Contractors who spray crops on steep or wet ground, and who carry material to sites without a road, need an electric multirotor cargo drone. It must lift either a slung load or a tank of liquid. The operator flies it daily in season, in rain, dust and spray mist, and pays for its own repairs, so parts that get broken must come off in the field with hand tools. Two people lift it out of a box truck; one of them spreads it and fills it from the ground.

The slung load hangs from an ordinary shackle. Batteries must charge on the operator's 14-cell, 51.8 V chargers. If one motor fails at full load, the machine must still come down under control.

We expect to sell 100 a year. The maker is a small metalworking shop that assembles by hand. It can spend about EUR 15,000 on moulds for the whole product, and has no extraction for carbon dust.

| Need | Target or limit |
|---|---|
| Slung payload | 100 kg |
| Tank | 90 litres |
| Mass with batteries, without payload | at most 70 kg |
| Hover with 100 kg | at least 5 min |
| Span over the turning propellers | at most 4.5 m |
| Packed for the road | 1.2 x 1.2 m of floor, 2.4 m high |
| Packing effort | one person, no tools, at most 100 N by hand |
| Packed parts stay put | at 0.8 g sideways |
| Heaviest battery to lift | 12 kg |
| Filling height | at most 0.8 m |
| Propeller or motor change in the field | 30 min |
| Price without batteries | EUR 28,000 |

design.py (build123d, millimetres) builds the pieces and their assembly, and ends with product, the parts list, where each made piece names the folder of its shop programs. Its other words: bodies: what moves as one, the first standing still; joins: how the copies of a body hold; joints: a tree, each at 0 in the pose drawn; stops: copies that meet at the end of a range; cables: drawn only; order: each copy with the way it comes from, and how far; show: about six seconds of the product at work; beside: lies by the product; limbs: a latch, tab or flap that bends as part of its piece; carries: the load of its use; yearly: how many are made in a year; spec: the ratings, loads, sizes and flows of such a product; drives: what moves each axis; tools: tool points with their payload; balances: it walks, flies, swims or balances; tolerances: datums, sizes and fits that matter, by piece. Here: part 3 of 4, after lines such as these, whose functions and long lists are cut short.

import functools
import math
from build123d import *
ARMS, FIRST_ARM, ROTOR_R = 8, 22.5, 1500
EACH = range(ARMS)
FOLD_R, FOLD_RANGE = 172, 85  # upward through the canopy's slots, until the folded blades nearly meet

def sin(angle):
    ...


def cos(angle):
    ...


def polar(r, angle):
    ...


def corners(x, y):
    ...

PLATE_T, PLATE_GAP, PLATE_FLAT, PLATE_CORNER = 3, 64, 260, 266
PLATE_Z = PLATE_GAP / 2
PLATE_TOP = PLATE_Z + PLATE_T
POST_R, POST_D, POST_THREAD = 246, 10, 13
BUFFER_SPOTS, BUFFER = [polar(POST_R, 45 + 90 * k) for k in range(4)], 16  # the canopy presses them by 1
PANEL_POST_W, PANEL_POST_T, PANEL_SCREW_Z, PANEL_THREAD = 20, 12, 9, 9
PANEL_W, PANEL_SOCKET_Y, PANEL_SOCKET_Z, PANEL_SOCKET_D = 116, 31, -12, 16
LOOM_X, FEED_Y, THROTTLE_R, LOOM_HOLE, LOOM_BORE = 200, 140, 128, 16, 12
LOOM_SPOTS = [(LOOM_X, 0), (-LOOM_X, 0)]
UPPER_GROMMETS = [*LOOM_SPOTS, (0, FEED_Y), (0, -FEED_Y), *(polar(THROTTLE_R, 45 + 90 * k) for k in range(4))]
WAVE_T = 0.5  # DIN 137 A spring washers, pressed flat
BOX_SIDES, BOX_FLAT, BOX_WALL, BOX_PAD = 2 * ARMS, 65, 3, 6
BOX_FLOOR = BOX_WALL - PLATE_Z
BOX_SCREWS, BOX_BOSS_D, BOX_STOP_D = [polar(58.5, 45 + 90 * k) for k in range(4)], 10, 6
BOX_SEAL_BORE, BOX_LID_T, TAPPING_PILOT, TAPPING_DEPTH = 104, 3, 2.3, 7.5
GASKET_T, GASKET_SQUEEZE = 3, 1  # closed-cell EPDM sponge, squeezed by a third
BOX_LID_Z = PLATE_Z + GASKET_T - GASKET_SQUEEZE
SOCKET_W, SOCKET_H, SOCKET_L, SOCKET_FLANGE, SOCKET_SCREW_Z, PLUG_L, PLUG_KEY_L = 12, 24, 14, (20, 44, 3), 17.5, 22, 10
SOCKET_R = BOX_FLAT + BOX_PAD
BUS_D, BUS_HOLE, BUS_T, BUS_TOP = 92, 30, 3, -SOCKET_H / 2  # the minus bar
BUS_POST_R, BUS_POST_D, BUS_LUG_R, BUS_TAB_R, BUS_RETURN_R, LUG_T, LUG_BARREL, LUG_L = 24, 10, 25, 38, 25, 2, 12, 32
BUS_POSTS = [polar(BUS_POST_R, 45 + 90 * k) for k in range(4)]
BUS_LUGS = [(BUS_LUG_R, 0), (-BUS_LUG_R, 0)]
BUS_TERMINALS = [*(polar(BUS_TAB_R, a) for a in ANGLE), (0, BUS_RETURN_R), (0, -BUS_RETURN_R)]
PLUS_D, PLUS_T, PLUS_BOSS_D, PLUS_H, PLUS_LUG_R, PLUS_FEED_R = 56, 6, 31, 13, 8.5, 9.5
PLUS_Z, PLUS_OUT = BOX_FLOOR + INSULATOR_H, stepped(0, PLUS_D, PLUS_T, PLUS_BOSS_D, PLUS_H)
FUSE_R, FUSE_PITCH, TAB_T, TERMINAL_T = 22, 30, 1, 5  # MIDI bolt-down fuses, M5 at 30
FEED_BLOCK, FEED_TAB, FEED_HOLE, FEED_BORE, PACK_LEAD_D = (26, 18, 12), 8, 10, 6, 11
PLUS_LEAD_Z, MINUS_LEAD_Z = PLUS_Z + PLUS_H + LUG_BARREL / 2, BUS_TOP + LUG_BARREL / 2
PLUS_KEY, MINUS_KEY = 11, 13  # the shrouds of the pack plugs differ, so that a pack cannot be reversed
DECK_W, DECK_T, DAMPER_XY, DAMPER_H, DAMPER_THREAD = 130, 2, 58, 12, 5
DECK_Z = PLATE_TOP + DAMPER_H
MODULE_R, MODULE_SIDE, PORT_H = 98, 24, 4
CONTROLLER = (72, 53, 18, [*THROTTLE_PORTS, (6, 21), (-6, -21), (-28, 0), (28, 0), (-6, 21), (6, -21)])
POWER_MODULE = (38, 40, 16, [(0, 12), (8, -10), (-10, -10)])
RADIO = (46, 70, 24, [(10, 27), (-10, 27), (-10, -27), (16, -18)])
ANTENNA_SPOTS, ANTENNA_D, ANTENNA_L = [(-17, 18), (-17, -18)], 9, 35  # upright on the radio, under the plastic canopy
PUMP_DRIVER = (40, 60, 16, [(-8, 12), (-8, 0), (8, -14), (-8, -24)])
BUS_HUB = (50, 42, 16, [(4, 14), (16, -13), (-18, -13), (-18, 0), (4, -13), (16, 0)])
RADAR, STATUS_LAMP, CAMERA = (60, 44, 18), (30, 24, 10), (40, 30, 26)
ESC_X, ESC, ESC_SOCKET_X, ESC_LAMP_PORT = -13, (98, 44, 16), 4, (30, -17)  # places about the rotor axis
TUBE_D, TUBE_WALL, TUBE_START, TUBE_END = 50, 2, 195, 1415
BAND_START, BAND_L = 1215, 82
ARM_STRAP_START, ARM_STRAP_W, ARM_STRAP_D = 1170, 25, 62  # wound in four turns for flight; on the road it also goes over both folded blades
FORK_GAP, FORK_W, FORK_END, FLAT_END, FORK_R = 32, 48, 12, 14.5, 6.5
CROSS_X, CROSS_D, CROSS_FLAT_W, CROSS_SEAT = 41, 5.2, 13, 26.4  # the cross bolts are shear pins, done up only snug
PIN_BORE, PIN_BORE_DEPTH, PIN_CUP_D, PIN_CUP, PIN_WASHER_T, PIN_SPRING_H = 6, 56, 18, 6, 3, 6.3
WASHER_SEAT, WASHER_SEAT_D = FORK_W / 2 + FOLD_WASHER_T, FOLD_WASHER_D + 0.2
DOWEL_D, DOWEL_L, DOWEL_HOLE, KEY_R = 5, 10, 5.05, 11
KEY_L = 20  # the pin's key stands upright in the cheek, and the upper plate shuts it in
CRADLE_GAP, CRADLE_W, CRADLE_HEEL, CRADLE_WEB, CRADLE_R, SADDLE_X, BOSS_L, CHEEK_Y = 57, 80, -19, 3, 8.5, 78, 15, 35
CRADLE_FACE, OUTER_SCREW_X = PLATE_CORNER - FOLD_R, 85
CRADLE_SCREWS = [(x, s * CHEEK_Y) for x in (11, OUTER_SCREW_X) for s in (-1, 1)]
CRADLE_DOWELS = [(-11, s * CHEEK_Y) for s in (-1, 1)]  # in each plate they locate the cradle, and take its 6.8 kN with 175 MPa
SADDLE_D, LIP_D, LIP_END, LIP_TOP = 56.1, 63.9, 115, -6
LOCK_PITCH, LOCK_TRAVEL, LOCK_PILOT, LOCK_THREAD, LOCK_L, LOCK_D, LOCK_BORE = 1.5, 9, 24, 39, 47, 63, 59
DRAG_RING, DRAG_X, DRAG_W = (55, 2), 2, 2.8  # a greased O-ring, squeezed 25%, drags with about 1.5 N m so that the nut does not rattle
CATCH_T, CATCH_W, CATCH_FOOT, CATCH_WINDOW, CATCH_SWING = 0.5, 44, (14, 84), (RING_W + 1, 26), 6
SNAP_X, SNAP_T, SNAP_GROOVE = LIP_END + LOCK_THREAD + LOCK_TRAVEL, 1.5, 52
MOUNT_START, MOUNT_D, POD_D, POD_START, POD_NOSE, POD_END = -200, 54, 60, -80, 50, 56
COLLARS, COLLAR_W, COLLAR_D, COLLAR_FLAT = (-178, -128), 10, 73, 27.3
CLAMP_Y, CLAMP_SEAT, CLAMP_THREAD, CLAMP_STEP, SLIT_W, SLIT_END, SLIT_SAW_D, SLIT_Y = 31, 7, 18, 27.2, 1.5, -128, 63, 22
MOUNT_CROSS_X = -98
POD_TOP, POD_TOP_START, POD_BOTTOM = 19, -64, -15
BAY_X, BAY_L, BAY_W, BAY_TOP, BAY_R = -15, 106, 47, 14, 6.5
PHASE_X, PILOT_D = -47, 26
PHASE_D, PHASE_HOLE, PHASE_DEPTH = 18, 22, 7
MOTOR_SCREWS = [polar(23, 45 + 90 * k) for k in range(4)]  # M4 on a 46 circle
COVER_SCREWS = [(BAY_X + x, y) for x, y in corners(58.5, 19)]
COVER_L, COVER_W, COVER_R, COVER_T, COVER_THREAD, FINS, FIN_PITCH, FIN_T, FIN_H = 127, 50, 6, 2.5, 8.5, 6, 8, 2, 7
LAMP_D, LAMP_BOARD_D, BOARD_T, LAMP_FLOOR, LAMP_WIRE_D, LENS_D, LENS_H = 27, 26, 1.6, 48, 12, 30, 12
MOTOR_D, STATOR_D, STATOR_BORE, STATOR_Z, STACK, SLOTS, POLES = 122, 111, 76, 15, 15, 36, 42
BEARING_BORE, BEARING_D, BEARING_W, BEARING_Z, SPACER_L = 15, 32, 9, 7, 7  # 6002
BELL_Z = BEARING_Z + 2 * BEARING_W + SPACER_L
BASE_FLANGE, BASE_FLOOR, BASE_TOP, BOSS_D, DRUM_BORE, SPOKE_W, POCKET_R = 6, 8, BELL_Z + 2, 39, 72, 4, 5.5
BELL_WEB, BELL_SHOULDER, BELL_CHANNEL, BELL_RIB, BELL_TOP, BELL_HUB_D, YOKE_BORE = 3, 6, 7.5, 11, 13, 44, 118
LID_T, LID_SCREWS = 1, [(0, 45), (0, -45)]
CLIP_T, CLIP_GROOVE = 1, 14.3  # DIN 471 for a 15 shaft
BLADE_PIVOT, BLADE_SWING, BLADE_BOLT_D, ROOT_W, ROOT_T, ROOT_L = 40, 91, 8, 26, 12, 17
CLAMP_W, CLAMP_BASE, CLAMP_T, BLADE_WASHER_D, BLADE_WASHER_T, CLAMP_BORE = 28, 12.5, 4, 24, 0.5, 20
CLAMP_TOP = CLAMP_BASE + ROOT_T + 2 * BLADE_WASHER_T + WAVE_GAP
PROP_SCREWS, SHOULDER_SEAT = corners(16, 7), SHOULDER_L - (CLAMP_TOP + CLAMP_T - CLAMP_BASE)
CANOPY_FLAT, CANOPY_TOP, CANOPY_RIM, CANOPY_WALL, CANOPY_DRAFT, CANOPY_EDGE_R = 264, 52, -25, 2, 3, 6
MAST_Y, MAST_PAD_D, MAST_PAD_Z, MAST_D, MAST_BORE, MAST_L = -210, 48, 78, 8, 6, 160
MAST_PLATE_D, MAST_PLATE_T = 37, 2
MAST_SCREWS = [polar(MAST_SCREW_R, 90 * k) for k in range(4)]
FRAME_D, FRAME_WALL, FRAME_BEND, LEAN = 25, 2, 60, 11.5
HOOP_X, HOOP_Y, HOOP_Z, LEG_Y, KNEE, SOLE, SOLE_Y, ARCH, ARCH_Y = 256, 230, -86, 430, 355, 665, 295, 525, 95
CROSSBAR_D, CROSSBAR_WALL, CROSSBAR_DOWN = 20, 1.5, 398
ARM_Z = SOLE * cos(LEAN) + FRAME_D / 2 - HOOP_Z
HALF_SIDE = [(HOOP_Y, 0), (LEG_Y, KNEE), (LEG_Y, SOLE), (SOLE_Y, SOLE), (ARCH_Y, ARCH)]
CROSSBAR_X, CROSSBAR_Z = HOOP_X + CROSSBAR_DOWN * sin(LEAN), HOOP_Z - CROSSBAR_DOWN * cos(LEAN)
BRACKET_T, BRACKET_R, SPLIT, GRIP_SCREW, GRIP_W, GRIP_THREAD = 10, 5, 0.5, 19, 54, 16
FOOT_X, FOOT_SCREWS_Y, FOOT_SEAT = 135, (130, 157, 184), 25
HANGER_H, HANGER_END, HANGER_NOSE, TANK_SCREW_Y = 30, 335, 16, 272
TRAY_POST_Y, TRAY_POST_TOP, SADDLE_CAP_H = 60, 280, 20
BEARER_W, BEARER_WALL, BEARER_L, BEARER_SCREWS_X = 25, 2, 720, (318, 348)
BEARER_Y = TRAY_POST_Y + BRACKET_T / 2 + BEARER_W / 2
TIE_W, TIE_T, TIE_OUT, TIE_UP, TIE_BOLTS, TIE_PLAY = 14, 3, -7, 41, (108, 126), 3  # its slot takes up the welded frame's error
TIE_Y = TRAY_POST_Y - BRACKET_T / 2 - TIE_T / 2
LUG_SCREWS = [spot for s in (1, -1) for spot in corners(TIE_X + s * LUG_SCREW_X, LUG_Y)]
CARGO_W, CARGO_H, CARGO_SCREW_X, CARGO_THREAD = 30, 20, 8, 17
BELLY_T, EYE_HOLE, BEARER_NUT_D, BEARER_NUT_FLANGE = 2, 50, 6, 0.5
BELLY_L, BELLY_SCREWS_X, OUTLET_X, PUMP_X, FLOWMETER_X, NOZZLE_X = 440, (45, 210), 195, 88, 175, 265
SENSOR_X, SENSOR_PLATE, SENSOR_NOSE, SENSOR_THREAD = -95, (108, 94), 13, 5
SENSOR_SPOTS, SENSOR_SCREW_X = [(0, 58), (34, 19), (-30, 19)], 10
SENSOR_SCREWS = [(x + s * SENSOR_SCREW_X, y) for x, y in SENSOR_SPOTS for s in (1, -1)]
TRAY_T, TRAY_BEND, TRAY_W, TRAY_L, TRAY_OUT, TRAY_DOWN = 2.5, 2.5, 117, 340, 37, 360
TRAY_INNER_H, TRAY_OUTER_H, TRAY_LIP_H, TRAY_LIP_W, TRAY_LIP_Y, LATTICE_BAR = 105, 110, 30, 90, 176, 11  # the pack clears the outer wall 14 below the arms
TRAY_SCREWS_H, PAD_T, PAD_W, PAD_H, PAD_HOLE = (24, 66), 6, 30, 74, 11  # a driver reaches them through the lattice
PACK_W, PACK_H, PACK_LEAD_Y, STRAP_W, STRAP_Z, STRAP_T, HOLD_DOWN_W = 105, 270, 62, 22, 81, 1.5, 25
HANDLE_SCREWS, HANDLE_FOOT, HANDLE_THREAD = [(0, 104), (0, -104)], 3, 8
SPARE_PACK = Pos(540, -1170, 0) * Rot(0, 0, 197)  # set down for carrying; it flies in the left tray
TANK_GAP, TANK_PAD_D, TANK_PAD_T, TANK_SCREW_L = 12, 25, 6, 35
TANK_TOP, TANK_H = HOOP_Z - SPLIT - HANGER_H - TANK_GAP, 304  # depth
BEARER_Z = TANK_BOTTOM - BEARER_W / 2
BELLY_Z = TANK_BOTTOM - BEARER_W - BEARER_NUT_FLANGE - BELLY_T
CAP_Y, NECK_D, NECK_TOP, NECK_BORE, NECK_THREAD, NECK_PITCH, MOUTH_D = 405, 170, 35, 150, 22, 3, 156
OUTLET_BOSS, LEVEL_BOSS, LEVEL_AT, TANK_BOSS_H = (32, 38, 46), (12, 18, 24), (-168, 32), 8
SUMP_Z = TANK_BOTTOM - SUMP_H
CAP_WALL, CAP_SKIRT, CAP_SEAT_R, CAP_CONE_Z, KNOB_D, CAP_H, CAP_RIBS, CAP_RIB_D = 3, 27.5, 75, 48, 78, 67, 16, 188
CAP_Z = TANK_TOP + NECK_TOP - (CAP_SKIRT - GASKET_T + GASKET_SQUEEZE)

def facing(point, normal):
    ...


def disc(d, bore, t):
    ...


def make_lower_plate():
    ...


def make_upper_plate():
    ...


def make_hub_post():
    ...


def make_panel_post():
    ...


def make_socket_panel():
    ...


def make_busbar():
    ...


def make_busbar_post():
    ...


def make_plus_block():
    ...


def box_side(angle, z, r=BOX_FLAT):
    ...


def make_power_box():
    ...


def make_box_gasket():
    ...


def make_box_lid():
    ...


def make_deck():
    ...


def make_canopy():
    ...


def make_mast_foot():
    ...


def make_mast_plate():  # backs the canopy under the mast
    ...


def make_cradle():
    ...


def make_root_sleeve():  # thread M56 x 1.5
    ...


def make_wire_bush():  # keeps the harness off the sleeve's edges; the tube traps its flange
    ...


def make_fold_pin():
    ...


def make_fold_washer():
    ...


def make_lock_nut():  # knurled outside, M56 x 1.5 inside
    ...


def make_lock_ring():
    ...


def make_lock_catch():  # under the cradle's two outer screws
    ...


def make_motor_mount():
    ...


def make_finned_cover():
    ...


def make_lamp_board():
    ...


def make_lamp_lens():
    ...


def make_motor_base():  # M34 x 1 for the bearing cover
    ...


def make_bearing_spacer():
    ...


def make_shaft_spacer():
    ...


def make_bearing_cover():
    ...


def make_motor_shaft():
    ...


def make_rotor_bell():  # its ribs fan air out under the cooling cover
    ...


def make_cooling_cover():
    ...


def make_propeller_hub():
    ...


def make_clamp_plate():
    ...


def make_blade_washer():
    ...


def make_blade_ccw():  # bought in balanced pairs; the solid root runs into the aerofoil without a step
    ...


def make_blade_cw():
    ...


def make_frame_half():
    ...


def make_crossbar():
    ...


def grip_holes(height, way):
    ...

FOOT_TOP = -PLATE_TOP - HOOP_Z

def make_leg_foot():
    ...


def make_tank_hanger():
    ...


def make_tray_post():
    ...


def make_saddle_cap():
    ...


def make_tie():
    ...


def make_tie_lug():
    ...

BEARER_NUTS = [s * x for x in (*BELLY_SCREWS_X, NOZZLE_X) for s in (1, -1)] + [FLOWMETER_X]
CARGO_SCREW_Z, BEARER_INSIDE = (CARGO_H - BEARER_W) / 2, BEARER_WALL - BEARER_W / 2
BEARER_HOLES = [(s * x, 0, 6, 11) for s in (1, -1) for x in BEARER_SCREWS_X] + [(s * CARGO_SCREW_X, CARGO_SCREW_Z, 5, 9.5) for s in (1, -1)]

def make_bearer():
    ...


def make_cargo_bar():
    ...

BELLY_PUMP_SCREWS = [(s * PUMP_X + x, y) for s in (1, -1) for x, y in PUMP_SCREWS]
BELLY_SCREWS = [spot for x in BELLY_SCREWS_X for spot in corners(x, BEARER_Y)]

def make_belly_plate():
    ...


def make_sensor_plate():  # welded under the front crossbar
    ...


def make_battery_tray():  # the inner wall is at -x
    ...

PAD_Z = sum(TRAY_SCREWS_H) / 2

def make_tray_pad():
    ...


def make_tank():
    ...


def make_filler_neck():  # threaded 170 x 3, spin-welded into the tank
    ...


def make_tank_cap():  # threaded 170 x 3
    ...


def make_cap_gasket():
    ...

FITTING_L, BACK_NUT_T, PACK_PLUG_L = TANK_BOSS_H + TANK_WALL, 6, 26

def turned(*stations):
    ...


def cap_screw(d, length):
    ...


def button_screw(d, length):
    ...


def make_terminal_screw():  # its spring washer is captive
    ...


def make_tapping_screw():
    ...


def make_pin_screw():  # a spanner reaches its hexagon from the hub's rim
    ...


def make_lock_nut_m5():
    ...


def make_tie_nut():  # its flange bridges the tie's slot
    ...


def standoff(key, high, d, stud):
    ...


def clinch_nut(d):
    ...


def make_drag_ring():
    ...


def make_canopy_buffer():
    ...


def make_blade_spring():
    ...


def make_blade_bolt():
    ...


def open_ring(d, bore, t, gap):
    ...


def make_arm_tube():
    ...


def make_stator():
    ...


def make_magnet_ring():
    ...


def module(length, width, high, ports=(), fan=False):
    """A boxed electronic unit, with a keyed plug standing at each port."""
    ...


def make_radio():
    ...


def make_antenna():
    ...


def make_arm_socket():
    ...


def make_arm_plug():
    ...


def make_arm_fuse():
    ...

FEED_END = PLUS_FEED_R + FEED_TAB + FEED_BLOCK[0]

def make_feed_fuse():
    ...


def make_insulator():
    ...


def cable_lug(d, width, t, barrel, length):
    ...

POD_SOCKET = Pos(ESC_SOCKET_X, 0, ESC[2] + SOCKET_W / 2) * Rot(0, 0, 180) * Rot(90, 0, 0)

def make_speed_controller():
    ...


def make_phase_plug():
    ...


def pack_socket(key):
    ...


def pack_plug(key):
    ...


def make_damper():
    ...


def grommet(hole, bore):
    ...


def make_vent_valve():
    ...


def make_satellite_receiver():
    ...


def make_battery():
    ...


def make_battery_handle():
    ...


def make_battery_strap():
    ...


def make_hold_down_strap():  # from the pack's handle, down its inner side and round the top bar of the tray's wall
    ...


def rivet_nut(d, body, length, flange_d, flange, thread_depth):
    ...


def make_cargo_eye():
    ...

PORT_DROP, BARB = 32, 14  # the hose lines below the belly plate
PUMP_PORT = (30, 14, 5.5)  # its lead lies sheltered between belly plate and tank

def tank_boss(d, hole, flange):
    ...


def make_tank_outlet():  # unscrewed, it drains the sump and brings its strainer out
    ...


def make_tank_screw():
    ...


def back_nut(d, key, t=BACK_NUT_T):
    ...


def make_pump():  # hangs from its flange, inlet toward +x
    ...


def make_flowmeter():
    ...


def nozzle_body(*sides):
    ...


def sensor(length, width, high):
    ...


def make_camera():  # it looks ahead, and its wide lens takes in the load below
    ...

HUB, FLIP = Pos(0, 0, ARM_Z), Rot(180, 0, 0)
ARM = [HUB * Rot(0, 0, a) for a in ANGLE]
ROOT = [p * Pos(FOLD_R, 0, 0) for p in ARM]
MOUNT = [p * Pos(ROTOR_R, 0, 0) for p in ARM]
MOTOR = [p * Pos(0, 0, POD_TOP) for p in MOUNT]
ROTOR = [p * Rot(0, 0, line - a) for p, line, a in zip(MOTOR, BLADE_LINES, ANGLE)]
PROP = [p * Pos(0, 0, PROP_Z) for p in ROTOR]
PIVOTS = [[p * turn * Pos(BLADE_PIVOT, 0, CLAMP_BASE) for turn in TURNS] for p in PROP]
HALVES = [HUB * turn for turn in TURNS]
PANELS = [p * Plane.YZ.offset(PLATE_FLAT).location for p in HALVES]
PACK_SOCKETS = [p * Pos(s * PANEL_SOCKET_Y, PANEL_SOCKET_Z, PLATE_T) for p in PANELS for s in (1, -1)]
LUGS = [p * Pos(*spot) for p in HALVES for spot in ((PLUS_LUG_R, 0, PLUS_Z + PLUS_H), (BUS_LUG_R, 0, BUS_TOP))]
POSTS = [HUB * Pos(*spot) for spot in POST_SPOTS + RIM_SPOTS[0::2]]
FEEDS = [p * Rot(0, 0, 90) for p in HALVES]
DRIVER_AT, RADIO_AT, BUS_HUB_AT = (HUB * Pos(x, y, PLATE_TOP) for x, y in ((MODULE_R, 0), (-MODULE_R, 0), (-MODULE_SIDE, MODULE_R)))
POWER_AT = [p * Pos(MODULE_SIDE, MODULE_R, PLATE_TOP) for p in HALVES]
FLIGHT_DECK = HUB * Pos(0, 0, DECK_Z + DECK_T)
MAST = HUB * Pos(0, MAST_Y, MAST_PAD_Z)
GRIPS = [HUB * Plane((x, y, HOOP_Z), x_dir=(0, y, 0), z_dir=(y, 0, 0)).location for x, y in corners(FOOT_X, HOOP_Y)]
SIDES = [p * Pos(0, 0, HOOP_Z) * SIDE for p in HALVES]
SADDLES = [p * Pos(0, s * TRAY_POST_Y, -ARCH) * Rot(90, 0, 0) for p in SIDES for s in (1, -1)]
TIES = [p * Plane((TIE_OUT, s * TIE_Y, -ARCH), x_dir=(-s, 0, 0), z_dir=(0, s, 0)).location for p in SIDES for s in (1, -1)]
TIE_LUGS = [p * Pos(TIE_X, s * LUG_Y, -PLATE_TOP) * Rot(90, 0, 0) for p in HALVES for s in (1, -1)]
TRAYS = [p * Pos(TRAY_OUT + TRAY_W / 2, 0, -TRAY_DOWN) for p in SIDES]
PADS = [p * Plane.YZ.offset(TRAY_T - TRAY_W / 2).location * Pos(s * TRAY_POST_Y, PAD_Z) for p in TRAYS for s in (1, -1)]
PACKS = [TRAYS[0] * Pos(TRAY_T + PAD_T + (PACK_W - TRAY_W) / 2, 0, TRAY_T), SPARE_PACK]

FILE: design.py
LOOSE_PLUGS = [SPARE_PACK * facing((-226, s * PACK_LEAD_Y, 10), (1, 0, 0)) for s in (1, -1)]
BEARERS = [p * Pos(0, BEARER_Y, BEARER_Z) for p in HALVES]
CARGO = HUB * Pos(0, 0, BEARER_Z + CARGO_SCREW_Z)
TANK = HUB * Pos(0, 0, TANK_TOP)
CAPS = [p * Pos(0, CAP_Y, CAP_Z) for p in HALVES]
BELLY = [p * Pos(0, 0, BELLY_Z) for p in HALVES]
OUTLETS = [p * Pos(OUTLET_X, 0, SUMP_Z - TANK_BOSS_H) for p in HALVES]
LEVEL = HUB * Pos(*LEVEL_AT, SUMP_Z - TANK_BOSS_H)
SENSOR_SHELF = HUB * Pos(SENSOR_X, -LEG_Y, CROSSBAR_Z - CROSSBAR_D / 2 - BELLY_T)
SENSORS = [SENSOR_SHELF * Pos(x, y, 0) * FLIP for x, y in SENSOR_SPOTS]  # radar, status lamp, camera


def at(place, x=0.0, y=0.0, z=0.0):
    return (place * Pos(x, y, z)).position


def way(place, x=0.0, y=0.0, z=0.0):
    return [round(v, 6) for v in at(place, x, y, z) - at(place)]


def port(place, unit, number):
    return at(place, *unit[3][number], unit[2] + PORT_H)


# ================================================================ wiring and hoses
def lead(d, colour, points, body="hub", fixed=0):
    """A cable along straight runs with bends of 3.3 diameters; its first few runs stay with the hub."""
    points, through = [Vector(p) for p in points], []
    runs = [(b - a).normalized() for a, b in zip(points, points[1:])]
    reach = [0, *(3.3 * d * math.tan(math.radians(a.get_angle(b)) / 2) for a, b in zip(runs, runs[1:])), 0]
    for k, run in enumerate(runs):
        ends = [points[k] + run * reach[k], points[k + 1] - run * reach[k + 1]]
        for end, on in zip(ends, (k <= fixed, k < fixed)):
            if not through or (end - Vector(through[-1][1])).length > 0.5:
                through.append(["hub" if on and fixed else body, [round(v, 2) for v in end], [round(v, 4) for v in run]])
    return {"d": d, "finish": f"{colour} rubber", "through": through}


def over(a, b, height, *round_by):
    """Straight out of one plug, across at a height from the arm plane, and straight into the next."""
    return [a, (a.X, a.Y, ARM_Z + height), *(at(HUB, *spot, height) for spot in round_by), (b.X, b.Y, ARM_Z + height), b]


def arm_wiring(k):
    """The harness passes over the fold pin, and waves in the tube so that the speed controller can hang below its bay."""
    root, pod = (lambda *points, p=p: [at(p, *point) for point in points] for p in (ROOT[k], MOUNT[k]))
    waves = lambda y: root(*((x, y, 13 * (-1) ** n) for n, x in enumerate(range(150, 1100, 100))))
    arm, side, plug, pod_plug = f"arm {k + 1}", (-1) ** k, SOCKET_R + SOCKET_L + PLUG_L - FOLD_R, ESC_SOCKET_X - PLUG_L
    wires = [lead(6, colour, [*root((plug, 0, s * 6), (plug + 8, 0, s * 6), (-25, s * 3.2, 8.5), (24, s * 3.2, 8.5), (CROSS_X, s * 6.5, 8.5)), *waves(s * 6.5),
                              *pod((-110, s * 8.5, 4.5), (-68, s * 8.5, 4.5), (PHASE_X, s * 13.2, 4.5), (pod_plug - 5, s * 6, 5), (pod_plug, s * 6, 5))], arm, 2)
             for s, colour in ((1, "red"), (-1, "black"))]
    hole = at(ARM[k], *polar(THROTTLE_R, side * (FIRST_ARM - 1)), 7)
    wires.append(lead(3, "grey", [*over(port(FLIGHT_DECK, CONTROLLER, k), hole, 81), *root(*((x, side * 8.2, 7) for x in (-44, -25, 24)), (CROSS_X, side * 12, 7)),
                                  *waves(side * 12), *pod((-150, side * 12, 11), (-110, side * 4.5, 9.5), (-68, side * 4.5, 9.5), (PHASE_X, side * 12.5, 9.5),
                                                          (pod_plug - 4, 0, 9.5), (pod_plug, 0, 9.5))], arm, 5))
    for angle, colour in ((60, "blue"), (180, "yellow"), (300, "orange")):
        x, y = polar(3, angle)
        wires.append(lead(5, colour, [at(MOTOR[k], PHASE_X + x, y, z) for z in (BASE_FLANGE, STATOR_Z - 4)], arm))
    wires.append(lead(2, "black", pod((32, ESC_LAMP_PORT[1] + 3.5, 2.5), (32, 20, 2.5), (18.5, 20, 2.5), (18.5, 0, 7), (40, 0, 3), (LAMP_FLOOR, 0, 0)), arm))
    return wires


def supply_wiring():
    wires = []
    for k, (s, colour, level) in enumerate(((1, "red", PLUS_LEAD_Z), (-1, "black", MINUS_LEAD_Z))):
        y, z = s * PANEL_SOCKET_Y, PANEL_SOCKET_Z
        for side, half in enumerate(HALVES):
            wires.append(lead(PACK_LEAD_D, colour, [at(PACK_SOCKETS[2 * side + k], z=-20), at(half, 232, y, z), at(half, 185, s * 11, -17), at(half, 160, s * 9, -17),
                                                    at(half, 88, 0, level), at(LUGS[2 * side + k], LUG_L, 0, LUG_BARREL / 2)]))
        gland = (-34, s * PACK_LEAD_Y)
        wires.append(lead(PACK_LEAD_D, "black", [at(PACK_SOCKETS[k], z=16 + PACK_PLUG_L), at(HUB, 348, y, z), at(PACKS[0], *gland, PACK_H + 8)]))
        wires.append(lead(PACK_LEAD_D, "black", [*(at(PACKS[1], x, gland[1], high) for x, high in ((-34, PACK_H + 8), (-34, PACK_H + 50), (-125, PACK_H + 50), (-125, 10))),
                                                 at(LOOSE_PLUGS[k], z=PACK_PLUG_L)]))
    for feed, power, payload in zip(FEEDS, POWER_AT, (port(BUS_HUB_AT, BUS_HUB, 0), port(DRIVER_AT, PUMP_DRIVER, 3))):
        wires.append(lead(2.5, "black", [at(feed, x, 0, z) for x, z in ((BUS_RETURN_R + 16, BUS_TOP + 2), (54, BUS_TOP + 2), (54, 16), (FEED_END, 16))]))
        for y, end in ((-1.4, port(power, POWER_MODULE, 0)), (1.4, payload)):
            wires.append(lead(2.8, "red", [at(feed, FEED_END, y, PLUS_LEAD_Z), *over(at(feed, FEED_Y, y, PLUS_LEAD_Z), end, 66)]))
    return wires


def down_loom(start, half, y, height, low, *round_by, layer=0.0):
    """From a plug under the canopy, down through the grommets at one side of the hub; a second layer lies so far outside the first."""
    return [start, (start.X, start.Y, ARM_Z + height), *(at(HUB, *spot, height) for spot in round_by), at(half, 124, y, height),
            at(half, 160, y, 43 + layer), at(half, LOOM_X + layer, y, 43 + layer), at(half, LOOM_X + layer, y, low)]


def down_tie(side, s, z):
    """On from the lower grommet, strapped to a tie, to a height from the belly plate."""
    down = (HOOP_Z - BELLY_Z - z + TIE_OUT * sin(LEAN)) / cos(LEAN)
    return [at(SIDES[side], TIE_OUT, s * (TIE_Y - 4), -depth) for depth in (0, down)]

def signal_wiring():
    controller, driver, radio, hub = (functools.partial(port, *unit) for unit in (
        (FLIGHT_DECK, CONTROLLER), (DRIVER_AT, PUMP_DRIVER), (RADIO_AT, RADIO), (BUS_HUB_AT, BUS_HUB)))
    wires = [lead(3, "grey", over(controller(n), end, 89)) for n, end in ((10, radio(0)), (11, driver(0)), (12, hub(1)))]
    pump_x, pump_y, pump_z = PUMP_PORT
    for side, (half, belly, power) in enumerate(zip(HALVES, BELLY, POWER_AT)):
        pump_way, data_way = (([], [(-14, 54), (66, 35)]), ([(55, -52), (-45, -52)], [(-70, 90), (-92, 44), (-100, 4)]))[side]
        wires += [lead(3, "grey", over(controller(8 + side), port(power, POWER_MODULE, 1), 89)),
                  lead(3, "red", over(port(power, POWER_MODULE, 2), radio(1 + side), 85)),
                  lead(4, "black", [*down_loom(driver(1 + side), half, 3, 72, -70, *pump_way), *down_tie(side, 1, pump_z),
                                    *(at(belly, x, y, pump_z) for x, y in ((190, 32), (150, pump_y), (PUMP_X + pump_x, pump_y)))]),
                  lead(3, "black", [at(belly, x, y, -14) for x, y in ((FLOWMETER_X - 7, BEARER_Y - 12), (FLOWMETER_X - 7, 16), (PUMP_X + 45, 16))]),
                  lead(2, "grey", [*down_loom(hub(4 - side), half, -3.8, 77, 15, *data_way),
                                   *(at(half, x, -PANEL_SOCKET_Y, PANEL_SOCKET_Z + 6.8) for x in (228, PLATE_FLAT + PLATE_T - 20))])]
    level = at(LEVEL, -10, 0, -8.5)
    wires.append(lead(3, "black", [*down_loom(hub(2), HALVES[1], -1, 77, -70, (-66, 84), (-76, 30), (-84, 1)), *down_tie(1, -1, -7), level + Vector(-40, 0, 0), level]))
    radar, lamp, camera = (lambda x, y, p=p: at(p, x, y, STATUS_LAMP[2] / 2) for p in SENSORS)
    leg = [at(SIDES[0], -FRAME_D / 2 - 3, -y, -down) for y, down in ((HOOP_Y + 20, 35), HALF_SIDE[1])]
    crossbar = [at(HUB, x, CROSSBAR_D / 2 + 2 - LEG_Y, CROSSBAR_Z) for x in (CROSSBAR_X - 20, 20)]
    left_leg = [(-p.X, p.Y, p.Z) for p in (*leg, crossbar[0])]
    wires += [lead(3, "black", [*down_loom(hub(5), HALVES[0], -1, 77, -60, (6, 62), (70, 40)), at(HUB, 238, -HOOP_Y + 50, -115), *leg, *crossbar, lamp(45, 0), lamp(15, 0)]),
              lead(3, "black", [lamp(8, -12), lamp(8, -39), radar(30, 0)]),
              lead(3, "black", [*down_loom(radio(3), HALVES[1], 1, 81, -56, layer=3.8), at(HUB, -238, -HOOP_Y + 50, -115), *left_leg, camera(-50, 0), camera(-20, 0)])]
    mast = [at(MAST, *p) for p in ((10, 0, MAST_L), (6, 0, MAST_L - 40), (6, 0, 45), (34, 0, 4))]
    slot = [at(ARM[6], *p) for p in ((208, -30.3, 62), (204, -30.3, 42), (180, -52, 42))]
    wires.append(lead(3, "black", [*mast, *slot, *over(at(HUB, 22, -100, 42), controller(13), 89)]))
    return wires


def hoses(belly):
    run = lambda *points: [at(belly, x, y, -PORT_DROP) for x, y in points]
    out = NOZZLE_X + 8 + BARB
    return [lead(12, "clear", run((OUTLET_X - 8 - BARB, 0), (PUMP_X + 45 + BARB, 0))),
            lead(8, "clear", run((PUMP_X + 28, 29 + BARB), (PUMP_X + 28, BEARER_Y), (FLOWMETER_X - 13 - BARB, BEARER_Y))),
            lead(8, "clear", run((FLOWMETER_X + 13 + BARB, BEARER_Y), (NOZZLE_X - 8 - BARB, BEARER_Y))),
            lead(8, "clear", run((out, BEARER_Y), (out + 27, BEARER_Y), (out + 27, -BEARER_Y), (out, -BEARER_Y)))]


# ================================================================ assembly
if __name__ == "__main__":
    def spread(piece, places, *offsets):
        return [p * offset * piece for p in places for offset in offsets or [Pos(0, 0, 0)]]

    def up(z, spots=((0, 0),)):
        return [Pos(x, y, z) for x, y in spots]

    def down(z, spots=((0, 0),)):
        return [Pos(x, y, z) * FLIP for x, y in spots]

    along, across, hub = Rot(0, 90, 0), Rot(90, 0, 0), [HUB]
    bearings = up(BEARING_Z) + up(BELL_Z - BEARING_W)
    blade_z, pivots = Pos(0, 0, BLADE_WASHER_T + ROOT_T / 2), sum(PIVOTS, [])
    cross_bolts = [(FOLD_R + CROSS_X, 0), (ROTOR_R + MOUNT_CROSS_X, 0)]
    dampers, tank_screws, pins = corners(DAMPER_XY, DAMPER_XY), corners(FOOT_X, TANK_SCREW_Y), [p * across for p in ROOT]
    fuse_z, boss_z, box_wall = PLUS_Z + PLUS_T, PLUS_Z + PLUS_H, BOX_FLAT - BOX_WALL
    tie_bolts = [(0, y) for y in TIE_BOLTS]
    assembly = Compound(children=[
        HUB * Pos(0, 0, -PLATE_TOP) * make_lower_plate(),  # Lower plate-1
        HUB * Pos(0, 0, PLATE_Z) * make_upper_plate(),  # Upper plate-1
        *spread(make_hub_post(), POSTS[:6]),  # Hub post
        *spread(make_panel_post(), HALVES, Pos(POST_R, 0, 0)),  # Panel post
        *spread(cap_screw(5, 14), POSTS, *down(-PLATE_TOP)),  # Lower post screw
        *spread(cap_screw(5, 14), POSTS[:6], *up(PLATE_TOP)),  # Upper post screw
        *spread(standoff(8, CANOPY_TOP - CANOPY_WALL - PLATE_TOP, 5, 10), POSTS[6:], *up(PLATE_TOP)),  # Canopy standoff
        *spread(make_canopy_buffer(), hub, *down(PLATE_TOP, BUFFER_SPOTS)),  # Canopy buffer
        HUB * make_canopy(),  # Canopy-1
        *spread(turned(-10, 5, 0, 10, 3, 16, 8), POSTS[6:], *up(CANOPY_TOP)),  # Thumb screw
        MAST * make_mast_foot(),  # Mast foot-1
        MAST * Pos(0, 0, -CANOPY_WALL - MAST_PLATE_T) * make_mast_plate(),  # Mast plate-1
        *spread(cap_screw(3, 8), [MAST], *down(-CANOPY_WALL - MAST_PLATE_T, MAST_SCREWS)),  # Mast foot screw
        MAST * disc(MAST_D, MAST_BORE, MAST_L),  # Mast-1
        MAST * Pos(0, 0, MAST_L) * make_satellite_receiver(),  # Satellite receiver-1
        *spread(make_socket_panel(), PANELS),  # Socket panel
        *spread(button_screw(5, 10), PANELS, *up(PLATE_T, [(0, PANEL_SCREW_Z), (0, -PANEL_SCREW_Z)])),  # Panel screw
        *spread(pack_socket(PLUS_KEY), PACK_SOCKETS[0::2]),  # Plus socket
        *spread(pack_socket(MINUS_KEY), PACK_SOCKETS[1::2]),  # Minus socket
        *spread(back_nut(PANEL_SOCKET_D, 20), PACK_SOCKETS, *down(-PLATE_T)),  # Socket nut
        *spread(pack_plug(PLUS_KEY), [PACK_SOCKETS[0] * Pos(0, 0, 16), LOOSE_PLUGS[0]]),  # Plus plug
        *spread(pack_plug(MINUS_KEY), [PACK_SOCKETS[1] * Pos(0, 0, 16), LOOSE_PLUGS[1]]),  # Minus plug
        HUB * make_power_box(),  # Power box-1
        *spread(grommet(LOOM_HOLE, PACK_LEAD_D), HALVES, *(box_side(0, z, box_wall) for z in (PLUS_LEAD_Z, MINUS_LEAD_Z))),  # Pack lead seal
        *spread(grommet(FEED_HOLE, FEED_BORE), FEEDS, box_side(0, PLUS_LEAD_Z, box_wall)),  # Feed lead seal
        *spread(make_busbar_post(), hub, *up(BOX_FLOOR, BUS_POSTS)),  # Busbar post
        *spread(cap_screw(4, 12), hub, *down(-PLATE_TOP, BUS_POSTS)),  # Busbar post screw
        HUB * Pos(0, 0, BUS_TOP - BUS_T) * make_busbar(),  # Busbar-1
        *spread(cap_screw(4, 10), hub, *up(BUS_TOP, BUS_POSTS)),  # Busbar screw
        *spread(clinch_nut(6), hub, *down(BUS_TOP - BUS_T, BUS_LUGS)),  # Lug nut
        *spread(clinch_nut(5), hub, *down(BUS_TOP - BUS_T, BUS_TERMINALS)),  # Terminal nut
        HUB * Pos(0, 0, BOX_FLOOR) * make_insulator(),  # Insulator-1
        HUB * Pos(0, 0, -PLATE_TOP) * FLIP * cap_screw(6, 12),  # Insulator screw-1
        HUB * Pos(0, 0, PLUS_Z) * make_plus_block(),  # Plus block-1
        *spread(cable_lug(6, 14, LUG_T, LUG_BARREL, LUG_L), LUGS),  # Cable lug
        *spread(disc(12, 6.4, WAVE_T), LUGS, *up(LUG_T)),  # Lug washer
        *spread(button_screw(6, 10), LUGS, *up(LUG_T + WAVE_T)),  # Lug screw
        *spread(make_feed_fuse(), FEEDS, Pos(PLUS_FEED_R, 0, boss_z)),  # Feed fuse
        *spread(cable_lug(5, 9, TAB_T, 4, 16), FEEDS, Pos(BUS_RETURN_R, 0, BUS_TOP)),  # Return lug
        *spread(make_terminal_screw(), FEEDS, Pos(BUS_RETURN_R, 0, BUS_TOP + TAB_T), Pos(PLUS_FEED_R, 0, boss_z + TAB_T)),  # Feed screw
        *spread(make_arm_socket(), ARM, Pos(SOCKET_R, 0, 0)),  # Arm socket
        *spread(make_tapping_screw(), ARM, *(box_side(0, s * SOCKET_SCREW_Z, SOCKET_R + SOCKET_FLANGE[2]) for s in (1, -1))),  # Socket screw
        *spread(make_terminal_screw(), ARM, Pos(BUS_TAB_R, 0, BUS_TOP + LUG_T)),  # Terminal screw
        *spread(make_arm_fuse(), ARM, Pos(FUSE_R, 0, fuse_z)),  # Arm fuse
        *spread(make_terminal_screw(), ARM, *up(fuse_z + TAB_T, [(FUSE_R, 0), (FUSE_R + FUSE_PITCH, 0)])),  # Fuse screw
        *spread(make_arm_plug(), ARM, Pos(SOCKET_R + SOCKET_L, 0, 0)),  # Arm plug
        HUB * Pos(0, 0, PLATE_Z) * make_box_gasket(),  # Box gasket-1
        HUB * Pos(0, 0, BOX_LID_Z) * make_box_lid(),  # Box lid-1
        *spread(make_tapping_screw(), hub, *up(BOX_LID_Z + BOX_LID_T, BOX_SCREWS)),  # Box lid screw
        *spread(grommet(LOOM_HOLE, LOOM_BORE), hub, *up(-PLATE_TOP, LOOM_SPOTS), *up(PLATE_Z, UPPER_GROMMETS)),  # Grommet
        *spread(make_damper(), hub, *up(PLATE_TOP, dampers)),  # Damper
        HUB * Pos(0, 0, DECK_Z) * make_deck(),  # Deck-1
        *spread(button_screw(3, 6), [FLIGHT_DECK], *up(0, dampers)),  # Deck screw
        FLIGHT_DECK * module(*CONTROLLER),  # Flight controller-1
        DRIVER_AT * module(*PUMP_DRIVER),  # Pump driver-1
        *spread(module(*POWER_MODULE), POWER_AT),  # Power module
        RADIO_AT * make_radio(),  # Radio-1
        *spread(make_antenna(), [RADIO_AT], *up(RADIO[2], ANTENNA_SPOTS)),  # Antenna
        BUS_HUB_AT * module(*BUS_HUB),  # Bus hub-1

        *spread(make_cradle(), ROOT),  # Cradle
        *spread(turned(0, DOWEL_D, DOWEL_L), ROOT, *up(-PLATE_TOP, CRADLE_DOWELS), *down(PLATE_TOP, CRADLE_DOWELS)),  # Cradle dowel
        *spread(make_lock_catch(), ROOT, *up(-PLATE_TOP)),  # Lock catch
        *spread(cap_screw(5, 14), ROOT, *down(-PLATE_TOP, CRADLE_SCREWS[:2]), *down(-PLATE_TOP - CATCH_T, CRADLE_SCREWS[2:])),  # Lower cradle screw
        *spread(cap_screw(5, 14), ROOT, *up(PLATE_TOP, CRADLE_SCREWS)),  # Upper cradle screw
        *spread(make_fold_pin(), pins, Pos(0, 0, -WASHER_SEAT) * Rot(0, 0, -90)),  # Fold pin
        *spread(turned(0, DOWEL_D, KEY_L), ROOT, Pos(0, CHEEK_Y, KEY_R)),  # Pin key
        *spread(make_fold_washer(), pins, *up(FORK_W / 2), *up(-WASHER_SEAT)),  # Fold washer
        *spread(disc(17, 6.4, PIN_WASHER_T), pins, *up(CRADLE_W / 2)),  # Pin washer
        *spread(disc(14, 6.4, PIN_SPRING_H), pins, *up(CRADLE_W / 2 + PIN_WASHER_T)),  # Pin spring
        *spread(make_pin_screw(), pins, *up(CRADLE_W / 2 + PIN_WASHER_T + PIN_SPRING_H)),  # Pin screw
        *spread(make_root_sleeve(), ROOT),  # Root sleeve
        *spread(make_wire_bush(), ROOT),  # Wire bush
        *spread(make_lock_nut(), ROOT, Pos(LIP_END, 0, 0)),  # Lock nut
        *spread(make_lock_ring(), ROOT, Pos(LIP_END, 0, 0)),  # Lock ring
        *spread(make_drag_ring(), ROOT, Pos(LIP_END + DRAG_X + DRAG_W / 2, 0, 0) * along),  # Drag ring
        *spread(open_ring(58, SNAP_GROOVE, SNAP_T, 6), ROOT, Pos(SNAP_X, 0, 0) * along),  # Snap ring
        *spread(make_arm_tube(), ARM, Pos(TUBE_START, 0, 0)),  # Arm tube
        *spread(disc(TUBE_D + 0.6, TUBE_D, BAND_L), ARM, Pos(BAND_START, 0, 0) * along),  # Warning band
        *spread(disc(ARM_STRAP_D, TUBE_D, ARM_STRAP_W), ARM, Pos(ARM_STRAP_START, 0, 0) * along),  # Arm strap
        *spread(cap_screw(5, 60), ARM, *up(CROSS_SEAT, cross_bolts)),  # Cross bolt
        *spread(make_lock_nut_m5(), ARM, *down(-CROSS_SEAT, cross_bolts)),  # Cross bolt nut
        *spread(make_motor_mount(), MOUNT),  # Motor mount
        *spread(cap_screw(4, 16), MOUNT, *up(CLAMP_SEAT, [(x, CLAMP_Y) for x in COLLARS])),  # Clamp screw
        *spread(grommet(PHASE_HOLE, PHASE_D), MOUNT, Pos(PHASE_X, 0, BAY_TOP)),  # Phase grommet
        *spread(make_phase_plug(), MOTOR, Pos(PHASE_X, 0, 0)),  # Phase plug
        *spread(make_speed_controller(), MOUNT, *up(POD_BOTTOM)),  # Speed controller
        *spread(make_arm_plug(), MOUNT, Pos(0, 0, POD_BOTTOM) * POD_SOCKET),  # Pod plug
        *spread(make_finned_cover(), MOUNT, Pos(BAY_X, 0, POD_BOTTOM)),  # Finned cover
        *spread(cap_screw(3, 8), MOUNT, *down(POD_BOTTOM - COVER_T, COVER_SCREWS)),  # Cover screw
        *spread(make_lamp_board(), MOUNT, Pos(LAMP_FLOOR, 0, 0) * along),  # Lamp board
        *spread(make_lamp_lens(), MOUNT, Pos(POD_END, 0, 0) * along),  # Lamp lens
        *spread(cap_screw(4, 12), MOUNT, *down(BAY_TOP, MOTOR_SCREWS)),  # Motor screw
        *spread(make_motor_base(), MOTOR),  # Motor base
        *spread(make_stator(), MOTOR, *up(STATOR_Z)),  # Stator
        *spread(disc(BEARING_D, 20.6, BEARING_W), MOTOR, *bearings),  # Bearing outer ring
        *spread(disc(20.4, BEARING_BORE, BEARING_W), ROTOR, *bearings),  # Bearing inner ring
        *spread(make_bearing_spacer(), MOTOR, *up(BEARING_Z + BEARING_W)),  # Bearing spacer
        *spread(make_shaft_spacer(), ROTOR, *up(BEARING_Z + BEARING_W)),  # Shaft spacer
        *spread(make_bearing_cover(), MOTOR),  # Bearing cover
        *spread(make_motor_shaft(), PROP),  # Motor shaft
        *spread(open_ring(19.5, CLIP_GROOVE, CLIP_T, 3), ROTOR, *up(BEARING_Z - CLIP_T)),  # Circlip
        *spread(make_rotor_bell(), ROTOR, *up(BELL_Z)),  # Rotor bell
        *spread(make_magnet_ring(), ROTOR, *up(STATOR_Z)),  # Magnet ring
        *spread(make_cooling_cover(), ROTOR, *up(BELL_Z + BELL_RIB)),  # Cooling cover
        *spread(button_screw(4, 8), ROTOR, *up(BELL_Z + BELL_RIB + LID_T, LID_SCREWS)),  # Cooling cover screw
        *spread(make_propeller_hub(), PROP),  # Propeller hub
        *spread(make_clamp_plate(), PROP, *up(CLAMP_TOP)),  # Clamp plate
        *spread(cap_screw(4, 40), PROP, *up(CLAMP_TOP + CLAMP_T, PROP_SCREWS)),  # Propeller screw
        *spread(make_blade_washer(), pivots, *up(0), *up(BLADE_WASHER_T + ROOT_T)),  # Blade washer
        *spread(make_blade_spring(), pivots, *up(2 * BLADE_WASHER_T + ROOT_T)),  # Blade spring
        *spread(make_blade_bolt(), pivots, *up(CLAMP_TOP + CLAMP_T - CLAMP_BASE)),  # Blade bolt
        *spread(make_blade_cw(), sum(PIVOTS[0::2], []), blade_z),  # Blade CW
        *spread(make_blade_ccw(), sum(PIVOTS[1::2], []), blade_z),  # Blade CCW

        *spread(make_frame_half(), HALVES, *up(HOOP_Z)),  # Frame half
        *spread(make_crossbar(), HALVES, Pos(0, LEG_Y, CROSSBAR_Z)),  # Crossbar
        SENSOR_SHELF * make_sensor_plate(),  # Sensor plate-1
        *spread(make_leg_foot(), GRIPS),  # Leg foot
        *spread(make_tank_hanger(), GRIPS),  # Tank hanger
        *spread(cap_screw(5, 40), GRIPS, *grip_holes(FOOT_SEAT, 1)),  # Hanger screw
        *spread(cap_screw(5, 14), GRIPS, *(facing((y - HOOP_Y, FOOT_TOP + PLATE_T, 0), (0, 1, 0)) for y in FOOT_SCREWS_Y)),  # Foot screw
        *spread(make_tray_post(), SADDLES),  # Tray post
        *spread(make_saddle_cap(), SADDLES),  # Saddle cap
        *spread(cap_screw(5, 35), SADDLES, *grip_holes(-SPLIT - SADDLE_CAP_H, -1)),  # Saddle screw
        *spread(make_tie_lug(), TIE_LUGS),  # Tie lug
        *spread(cap_screw(5, 14), hub, *up(-PLATE_Z, LUG_SCREWS)),  # Tie lug screw
        *spread(make_tie(), TIES),  # Tie
        *spread(button_screw(6, 12), TIES, Pos(0, ARCH + TIE_UP, TIE_T / 2)),  # Tie screw
        *spread(button_screw(5, 25), TIES, *up(TIE_T / 2 + BRACKET_T, tie_bolts)),  # Tie bolt
        *spread(make_tie_nut(), TIES, *down(-TIE_T / 2, tie_bolts)),  # Tie nut
        *spread(make_battery_tray(), TRAYS),  # Battery tray
        *spread(button_screw(5, 12), PADS, *up(0, [(0, h - PAD_Z) for h in TRAY_SCREWS_H])),  # Tray screw
        *spread(make_tray_pad(), PADS),  # Tray pad
        *spread(make_battery(), PACKS),  # Battery
        *spread(make_battery_handle(), PACKS, *up(PACK_H)),  # Battery handle
        *spread(button_screw(4, 8), PACKS, *up(PACK_H + HANDLE_FOOT, HANDLE_SCREWS)),  # Handle screw
        *spread(make_battery_strap(), TRAYS, *up(STRAP_Z)),  # Battery strap
        *spread(make_hold_down_strap(), PACKS),  # Hold-down strap
        *spread(make_bearer(), BEARERS),  # Bearer
        *spread(cap_screw(6, 10), BEARERS, *(facing((x, BEARER_INSIDE, z), (0, 1, 0)) for x, z, *_ in BEARER_HOLES[:4])),  # Bearer screw
        *spread(rivet_nut(4, BEARER_NUT_D, 10, 7, BEARER_NUT_FLANGE, 11), BEARERS, *down(-BEARER_W / 2, [(x, 0) for x in BEARER_NUTS])),  # Bearer nut
        CARGO * make_cargo_bar(),  # Cargo bar-1
        *spread(cap_screw(5, 16), BEARERS, *(facing((x, BEARER_INSIDE, z), (0, 1, 0)) for x, z, *_ in BEARER_HOLES[4:])),  # Cargo bar screw
        CARGO * Pos(0, 0, -CARGO_H / 2) * FLIP * make_cargo_eye(),  # Cargo eye-1
        CARGO * facing((CARGO_W / 2, 0, 0), (1, 0, 0)) * turned(-10, 5, 0),  # Eye set screw-1
        BELLY[0] * make_belly_plate(),  # Belly plate-1
        *spread(cap_screw(4, 10), BELLY[:1], *down(0, BELLY_SCREWS)),  # Belly screw
        *spread(clinch_nut(4), BELLY[:1], *up(BELLY_T, BELLY_PUMP_SCREWS)),  # Pump nut
        *spread(make_pump(), BELLY, Pos(PUMP_X, 0, 0)),  # Pump
        *spread(cap_screw(4, 8), BELLY[:1], *down(-4, BELLY_PUMP_SCREWS)),  # Pump screw
        *spread(make_flowmeter(), BELLY, Pos(FLOWMETER_X, BEARER_Y, 0)),  # Flowmeter
        *spread(nozzle_body(1, -1), BELLY, Pos(NOZZLE_X, BEARER_Y, BELLY_T)),  # Nozzle
        *spread(nozzle_body(1), BELLY, Pos(NOZZLE_X, -BEARER_Y, BELLY_T)),  # End nozzle
        SENSORS[0] * sensor(*RADAR),  # Height radar-1
        SENSORS[1] * sensor(*STATUS_LAMP),  # Status lamp-1
        SENSORS[2] * make_camera(),  # Camera-1
        *spread(button_screw(3, 6), [SENSOR_SHELF], *up(BELLY_T, SENSOR_SCREWS)),  # Sensor screw

        TANK * make_tank(),  # Tank-1
        *spread(make_filler_neck(), HALVES, Pos(0, CAP_Y, TANK_TOP)),  # Filler neck
        *spread(make_tank_screw(), [TANK], *up(0, tank_screws)),  # Tank screw
        *spread(back_nut(5, 8, 2.5), [TANK], *up(TANK_GAP + HANGER_NOSE, tank_screws)),  # Tank screw nut
        *spread(tank_boss(*OUTLET_BOSS), OUTLETS),  # Outlet boss
        *spread(make_tank_outlet(), OUTLETS),  # Tank outlet
        LEVEL * tank_boss(*LEVEL_BOSS),  # Level boss-1
        LEVEL * turned(-14, 20, 0, LEVEL_BOSS[0], FITTING_L, 8, 45),  # Level sensor-1
        *spread(make_tank_cap(), CAPS),  # Tank cap
        *spread(make_cap_gasket(), CAPS, *up(CAP_SKIRT - GASKET_T)),  # Cap gasket
        *spread(make_vent_valve(), CAPS, *up(CAP_H)),  # Vent valve
    ])


# ================================================================ product
def some(name, count, block=0):
    """The copies of one arm, or of one side: the block-th run of count copies."""
    return [f"{name}-{block * count + n + 1}" for n in range(count)]


def blades(k):
    return some("Blade CCW" if k % 2 else "Blade CW", 2, k // 2)


def put(copies, source=None, travel=60, **more):
    copies = [copies] if isinstance(copies, str) else copies
    return {"put": copies, **({"from": list(source), "travel": travel} if source else {}), **more}


def group(name, steps, source=None, travel=60, **more):
    return [{"group": name, "steps": steps}, put("@" + name, source, travel, **more)]


ABOVE, BELOW = (0, 0, 1), (0, 0, -1)

def arm_order(k):
    own = lambda name, count=1: some(name, count, k)
    out, inward, left, right = way(ARM[k], x=1), way(ARM[k], x=-1), way(ARM[k], y=1), way(ARM[k], y=-1)
    lower, upper = zip(own("Bearing outer ring", 2), own("Bearing inner ring", 2))
    rotor = [put(own("Rotor bell")), put(own("Motor shaft"), ABOVE), put(own("Magnet ring"), BELOW),
             put(own("Cooling cover"), ABOVE), put(own("Cooling cover screw", 2), ABOVE)]
    motor = [put(own("Motor base")), put(list(upper), BELOW), put(own("Bearing spacer") + own("Shaft spacer"), BELOW), put(list(lower), BELOW),
             put(own("Stator"), ABOVE), put(own("Phase plug"), BELOW), *group(f"rotor {k + 1}", rotor, ABOVE), put(own("Circlip"), BELOW), put(own("Bearing cover"), BELOW)]
    controller = [put(own("Finned cover")), put(own("Speed controller"), ABOVE), put(own("Pod plug"), inward, 80)]
    pod = [put(own("Motor mount")), put(own("Phase grommet"), ABOVE), put(own("Lamp board"), out), put(own("Lamp lens"), out)]
    bolts, nuts, washers, dowels = own("Cross bolt", 2), own("Cross bolt nut", 2), own("Fold washer", 2), own("Cradle dowel", 4)
    boom = [put(own("Root sleeve")),
            *group(f"lock {k + 1}", [put(own("Lock nut")), put(own("Lock ring"), inward), put(own("Drag ring"), inward)], out), put(own("Snap ring"), out),
            put(own("Wire bush"), out, 170), put(own("Arm tube"), out, 170), put(own("Warning band"), in_place="wound"), put(own("Arm strap"), in_place="wound"), *group(f"pod {k + 1}", pod, out, 130),
            put(bolts, ABOVE, 80), put(nuts, BELOW),  # once the harness is threaded: its plugs pass neither these nor the fold pin
            put(own("Clamp screw", 2), ABOVE), *group(f"motor {k + 1}", motor, ABOVE), put(own("Motor screw", 4), BELOW),
            *group(f"controller {k + 1}", controller, BELOW), put(own("Cover screw", 4), BELOW)]
    return group(f"arm {k + 1}", [
        put(own("Cradle")), put(dowels[:2], BELOW), put(dowels[2:], ABOVE), put(washers[0], left, 90),
        *group(f"boom {k + 1}", boom, path=[way(ARM[k], x=LOCK_TRAVEL), [0, 0, 80]]),
        put(washers[1], left), put(own("Fold pin"), left, 90), put(own("Pin key"), ABOVE),
        put(own("Pin washer"), right), put(own("Pin spring"), right), put(own("Pin screw"), right)], ABOVE, 100)


def propeller_order(k):
    washers = some("Blade washer", 4, k)
    steps = [put(f"Propeller hub-{k + 1}"), put(washers[0::2], ABOVE), put(blades(k), ABOVE), put(washers[1::2], ABOVE),
             put(some("Blade spring", 2, k), ABOVE), put(f"Clamp plate-{k + 1}", ABOVE), put(some("Blade bolt", 2, k), ABOVE)]
    return [*group(f"propeller {k + 1}", steps, ABOVE), put(some("Propeller screw", 4, k), ABOVE)]


def power_box_order():
    lugs = lambda n: [put([f"{name}-{n}", f"{name}-{n + 2}"], ABOVE) for name in ("Cable lug", "Lug washer", "Lug screw")]
    steps = [put("Power box-1", ABOVE, 80), put([*some("Busbar post", 4), "Insulator-1"], ABOVE, 80), put([*some("Busbar post screw", 4), "Insulator screw-1"], BELOW),
             *(put(some("Pack lead seal", 2, side), way(half, x=1)) for side, half in enumerate(HALVES)),
             *(put(f"Feed lead seal-{side + 1}", way(feed, x=1)) for side, feed in enumerate(FEEDS)),
             *group("busbar", [put("Busbar-1"), put(some("Lug nut", 2) + some("Terminal nut", len(BUS_TERMINALS)), BELOW)], ABOVE), put(some("Busbar screw", 4), ABOVE)]
    for k in EACH:
        steps += [put(f"Arm socket-{k + 1}", way(ARM[k], x=1)), put(some("Socket screw", 2, k), way(ARM[k], x=1))]
    return steps + [put(some("Return lug", 2), ABOVE), put(some("Terminal screw", ARMS) + some("Feed screw", 4)[0::2], ABOVE), *lugs(2),
                    put("Plus block-1", ABOVE), put(some("Arm fuse", ARMS), ABOVE), put(some("Fuse screw", 2 * ARMS), ABOVE), *lugs(1),
                    put(some("Feed fuse", 2), ABOVE), put(some("Feed screw", 4)[1::2], ABOVE),
                    put("Box gasket-1", ABOVE), put("Box lid-1", ABOVE), put(some("Box lid screw", 4), ABOVE)]


def hub_order():
    steps = [put("Lower plate-1"), put(some("Grommet", 2), BELOW), put(some("Tie lug", 4), BELOW), put(some("Tie lug screw", 8), ABOVE), *power_box_order()]
    for k in EACH:
        steps += [*arm_order(k), put(f"Lock catch-{k + 1}", BELOW), put(some("Lower cradle screw", 4, k), BELOW),
                  put(f"Arm plug-{k + 1}", path=[way(ARM[k], x=14), [0, 0, 60]])]
    steps += [put(some("Hub post", 6) + some("Panel post", 2), ABOVE, 80), put(some("Lower post screw", 8), BELOW)]
    for side, panel in enumerate(PANELS):
        out, n = way(panel, z=1), side + 1
        fitted = [put(f"Socket panel-{n}"), put([f"Plus socket-{n}", f"Minus socket-{n}"], out), put(some("Socket nut", 2, side), way(panel, z=-1))]
        steps += [*group(f"panel {n}", fitted, out), put(some("Panel screw", 2, side), out)]
    return steps


def frame_order():
    steps = group("frame", [put("Frame half-1"), put(some("Crossbar", 2), (-1, 0, 0)), put("Frame half-2", (-1, 0, 0)), put("Sensor plate-1", BELOW)])
    steps += [put(["Height radar-1", "Status lamp-1", "Camera-1"], BELOW), put(some("Sensor screw", len(SENSOR_SCREWS)), ABOVE),
              put(some("Leg foot", 4), ABOVE), put(some("Tank hanger", 4), BELOW), put(some("Hanger screw", 8), ABOVE), put(some("Tank screw", 4), BELOW)]
    for side, place in enumerate(SIDES):
        steps += [put(some("Tray post", 2, side), way(place, z=1), 30), put(some("Saddle cap", 2, side), way(place, z=-1), 30),
                  put(some("Saddle screw", 4, side), way(place, z=-1), 45), put(f"Battery tray-{side + 1}", way(place, x=1)),
                  put(some("Tray screw", 4, side), way(place, x=1), 20), put(some("Tray pad", 2, side), path=[way(place, x=5), way(place, z=110)])]
    for k, tie in enumerate(TIES):
        steps += [put(f"Tie-{k + 1}", way(SIDES[k // 2], x=-1)), put(some("Tie bolt", 2, k), way(tie, z=1), 30), put(some("Tie nut", 2, k), way(tie, z=-1), 15)]
    return steps


def payload_order():
    tank = [put("Tank-1"), put(some("Filler neck", 2), ABOVE), put([*some("Outlet boss", 2), "Level boss-1"], BELOW)]
    steps = group("tank", tank, path=[[0, 0, -6], [0, -1100, 0]])
    for side, place in enumerate(BEARERS):
        bearer = [put(f"Bearer-{side + 1}"), put(some("Bearer nut", len(BEARER_NUTS), side), BELOW)]
        steps += [*group(f"bearer {side + 1}", bearer, path=[[0, 0, -8], [900, 0, 0]]), put(some("Bearer screw", 4, side), way(place, y=1), 45)]
    steps += [put(some("Tank screw nut", 4), ABOVE),
              *group("cargo bar", [put("Cargo bar-1"), put("Cargo eye-1", BELOW), put("Eye set screw-1", (1, 0, 0))], BELOW),
              *(put(some("Cargo bar screw", 2, side), way(place, y=1)) for side, place in enumerate(BEARERS))]
    belly = [put("Belly plate-1"), put(some("Pump nut", 8), ABOVE), put(some("Pump", 2), BELOW), put(some("Pump screw", 8), BELOW)]
    return steps + [*group("belly", belly, BELOW), put(some("Belly screw", 8), BELOW), put([*some("Tank outlet", 2), "Level sensor-1"], BELOW),
                    put(some("Flowmeter", 2) + some("Nozzle", 2) + some("End nozzle", 2), BELOW, 20)]


def pack_order(k, *way_in, **path):
    top = way(PACKS[k], z=1)
    steps = [put(f"Battery-{k + 1}"), put(f"Battery handle-{k + 1}", top), put(some("Handle screw", 2, k), top)]
    return group(f"pack {k + 1}", steps, *way_in, **path)


ORDER = [
    *frame_order(), *payload_order(), *group("hub", hub_order(), ABOVE, 100), put(some("Foot screw", 12), ABOVE, 90),
    *(put(f"Tie screw-{k + 1}", way(tie, z=1), 30) for k, tie in enumerate(TIES)),
    *group("upper plate", [put("Upper plate-1"), put(some("Grommet", 2 + len(UPPER_GROMMETS))[2:], ABOVE)], ABOVE),
    put(some("Upper cradle screw", 32), ABOVE), put(some("Upper post screw", 6) + some("Canopy standoff", 2), ABOVE),
    put(some("Damper", 4) + some("Canopy buffer", 4), ABOVE), put("Deck-1", ABOVE), put(some("Deck screw", 4), ABOVE),
    put(["Flight controller-1", "Pump driver-1", *some("Power module", 2), "Radio-1", "Bus hub-1"], ABOVE), put(some("Antenna", 2), ABOVE),
    *group("canopy", [put("Canopy-1"), put("Mast foot-1", ABOVE), put("Mast plate-1", BELOW), put(some("Mast foot screw", 4), BELOW),
                      put("Mast-1", ABOVE), put("Satellite receiver-1", ABOVE)], ABOVE, 130),
    put(some("Thumb screw", 2), ABOVE),
    *(step for n in (1, 2) for step in group(f"cap {n}", [put(f"Tank cap-{n}"), put(f"Cap gasket-{n}", BELOW), put(f"Vent valve-{n}", ABOVE)], ABOVE)),
    *(step for k in EACH for step in propeller_order(k)),
    *pack_order(0, path=[way(TRAYS[0], z=TRAY_OUTER_H - TRAY_T + 1), way(TRAYS[0], x=300)]), *pack_order(1, ABOVE),
    put(some("Battery strap", 2), in_place="wound"), put(some("Hold-down strap", 2), in_place="wound"),
    put(["Plus plug-1", "Minus plug-1"], (1, 0, 0)), put(["Plus plug-2", "Minus plug-2"], ABOVE),
]

ON_ARM = {"Root sleeve": 1, "Snap ring": 1, "Arm tube": 1, "Warning band": 1, "Arm strap": 1, "Cross bolt": 2, "Cross bolt nut": 2, "Motor mount": 1, "Clamp screw": 2,
          "Speed controller": 1, "Finned cover": 1, "Cover screw": 4, "Lamp board": 1, "Lamp lens": 1, "Motor screw": 4, "Motor base": 1, "Stator": 1,
          "Bearing outer ring": 2, "Bearing spacer": 1, "Bearing cover": 1, "Phase grommet": 1, "Phase plug": 1, "Pod plug": 1, "Wire bush": 1}
ON_ROTOR = {"Bearing inner ring": 2, "Shaft spacer": 1, "Motor shaft": 1, "Circlip": 1, "Rotor bell": 1, "Magnet ring": 1, "Cooling cover": 1, "Cooling cover screw": 2,
            "Propeller hub": 1, "Clamp plate": 1, "Propeller screw": 4, "Blade washer": 4, "Blade spring": 2, "Blade bolt": 2}
LOCK_OPEN = LOCK_TRAVEL / LOCK_PITCH * 360
CATCH_ROOT = OUTER_SCREW_X + CATCH_FOOT[0] / 2
BODIES, JOINS, JOINTS, LIMBS, STOPS, DRIVES = {"hub": ["Lower plate-1"]}, [], [], [], [], []
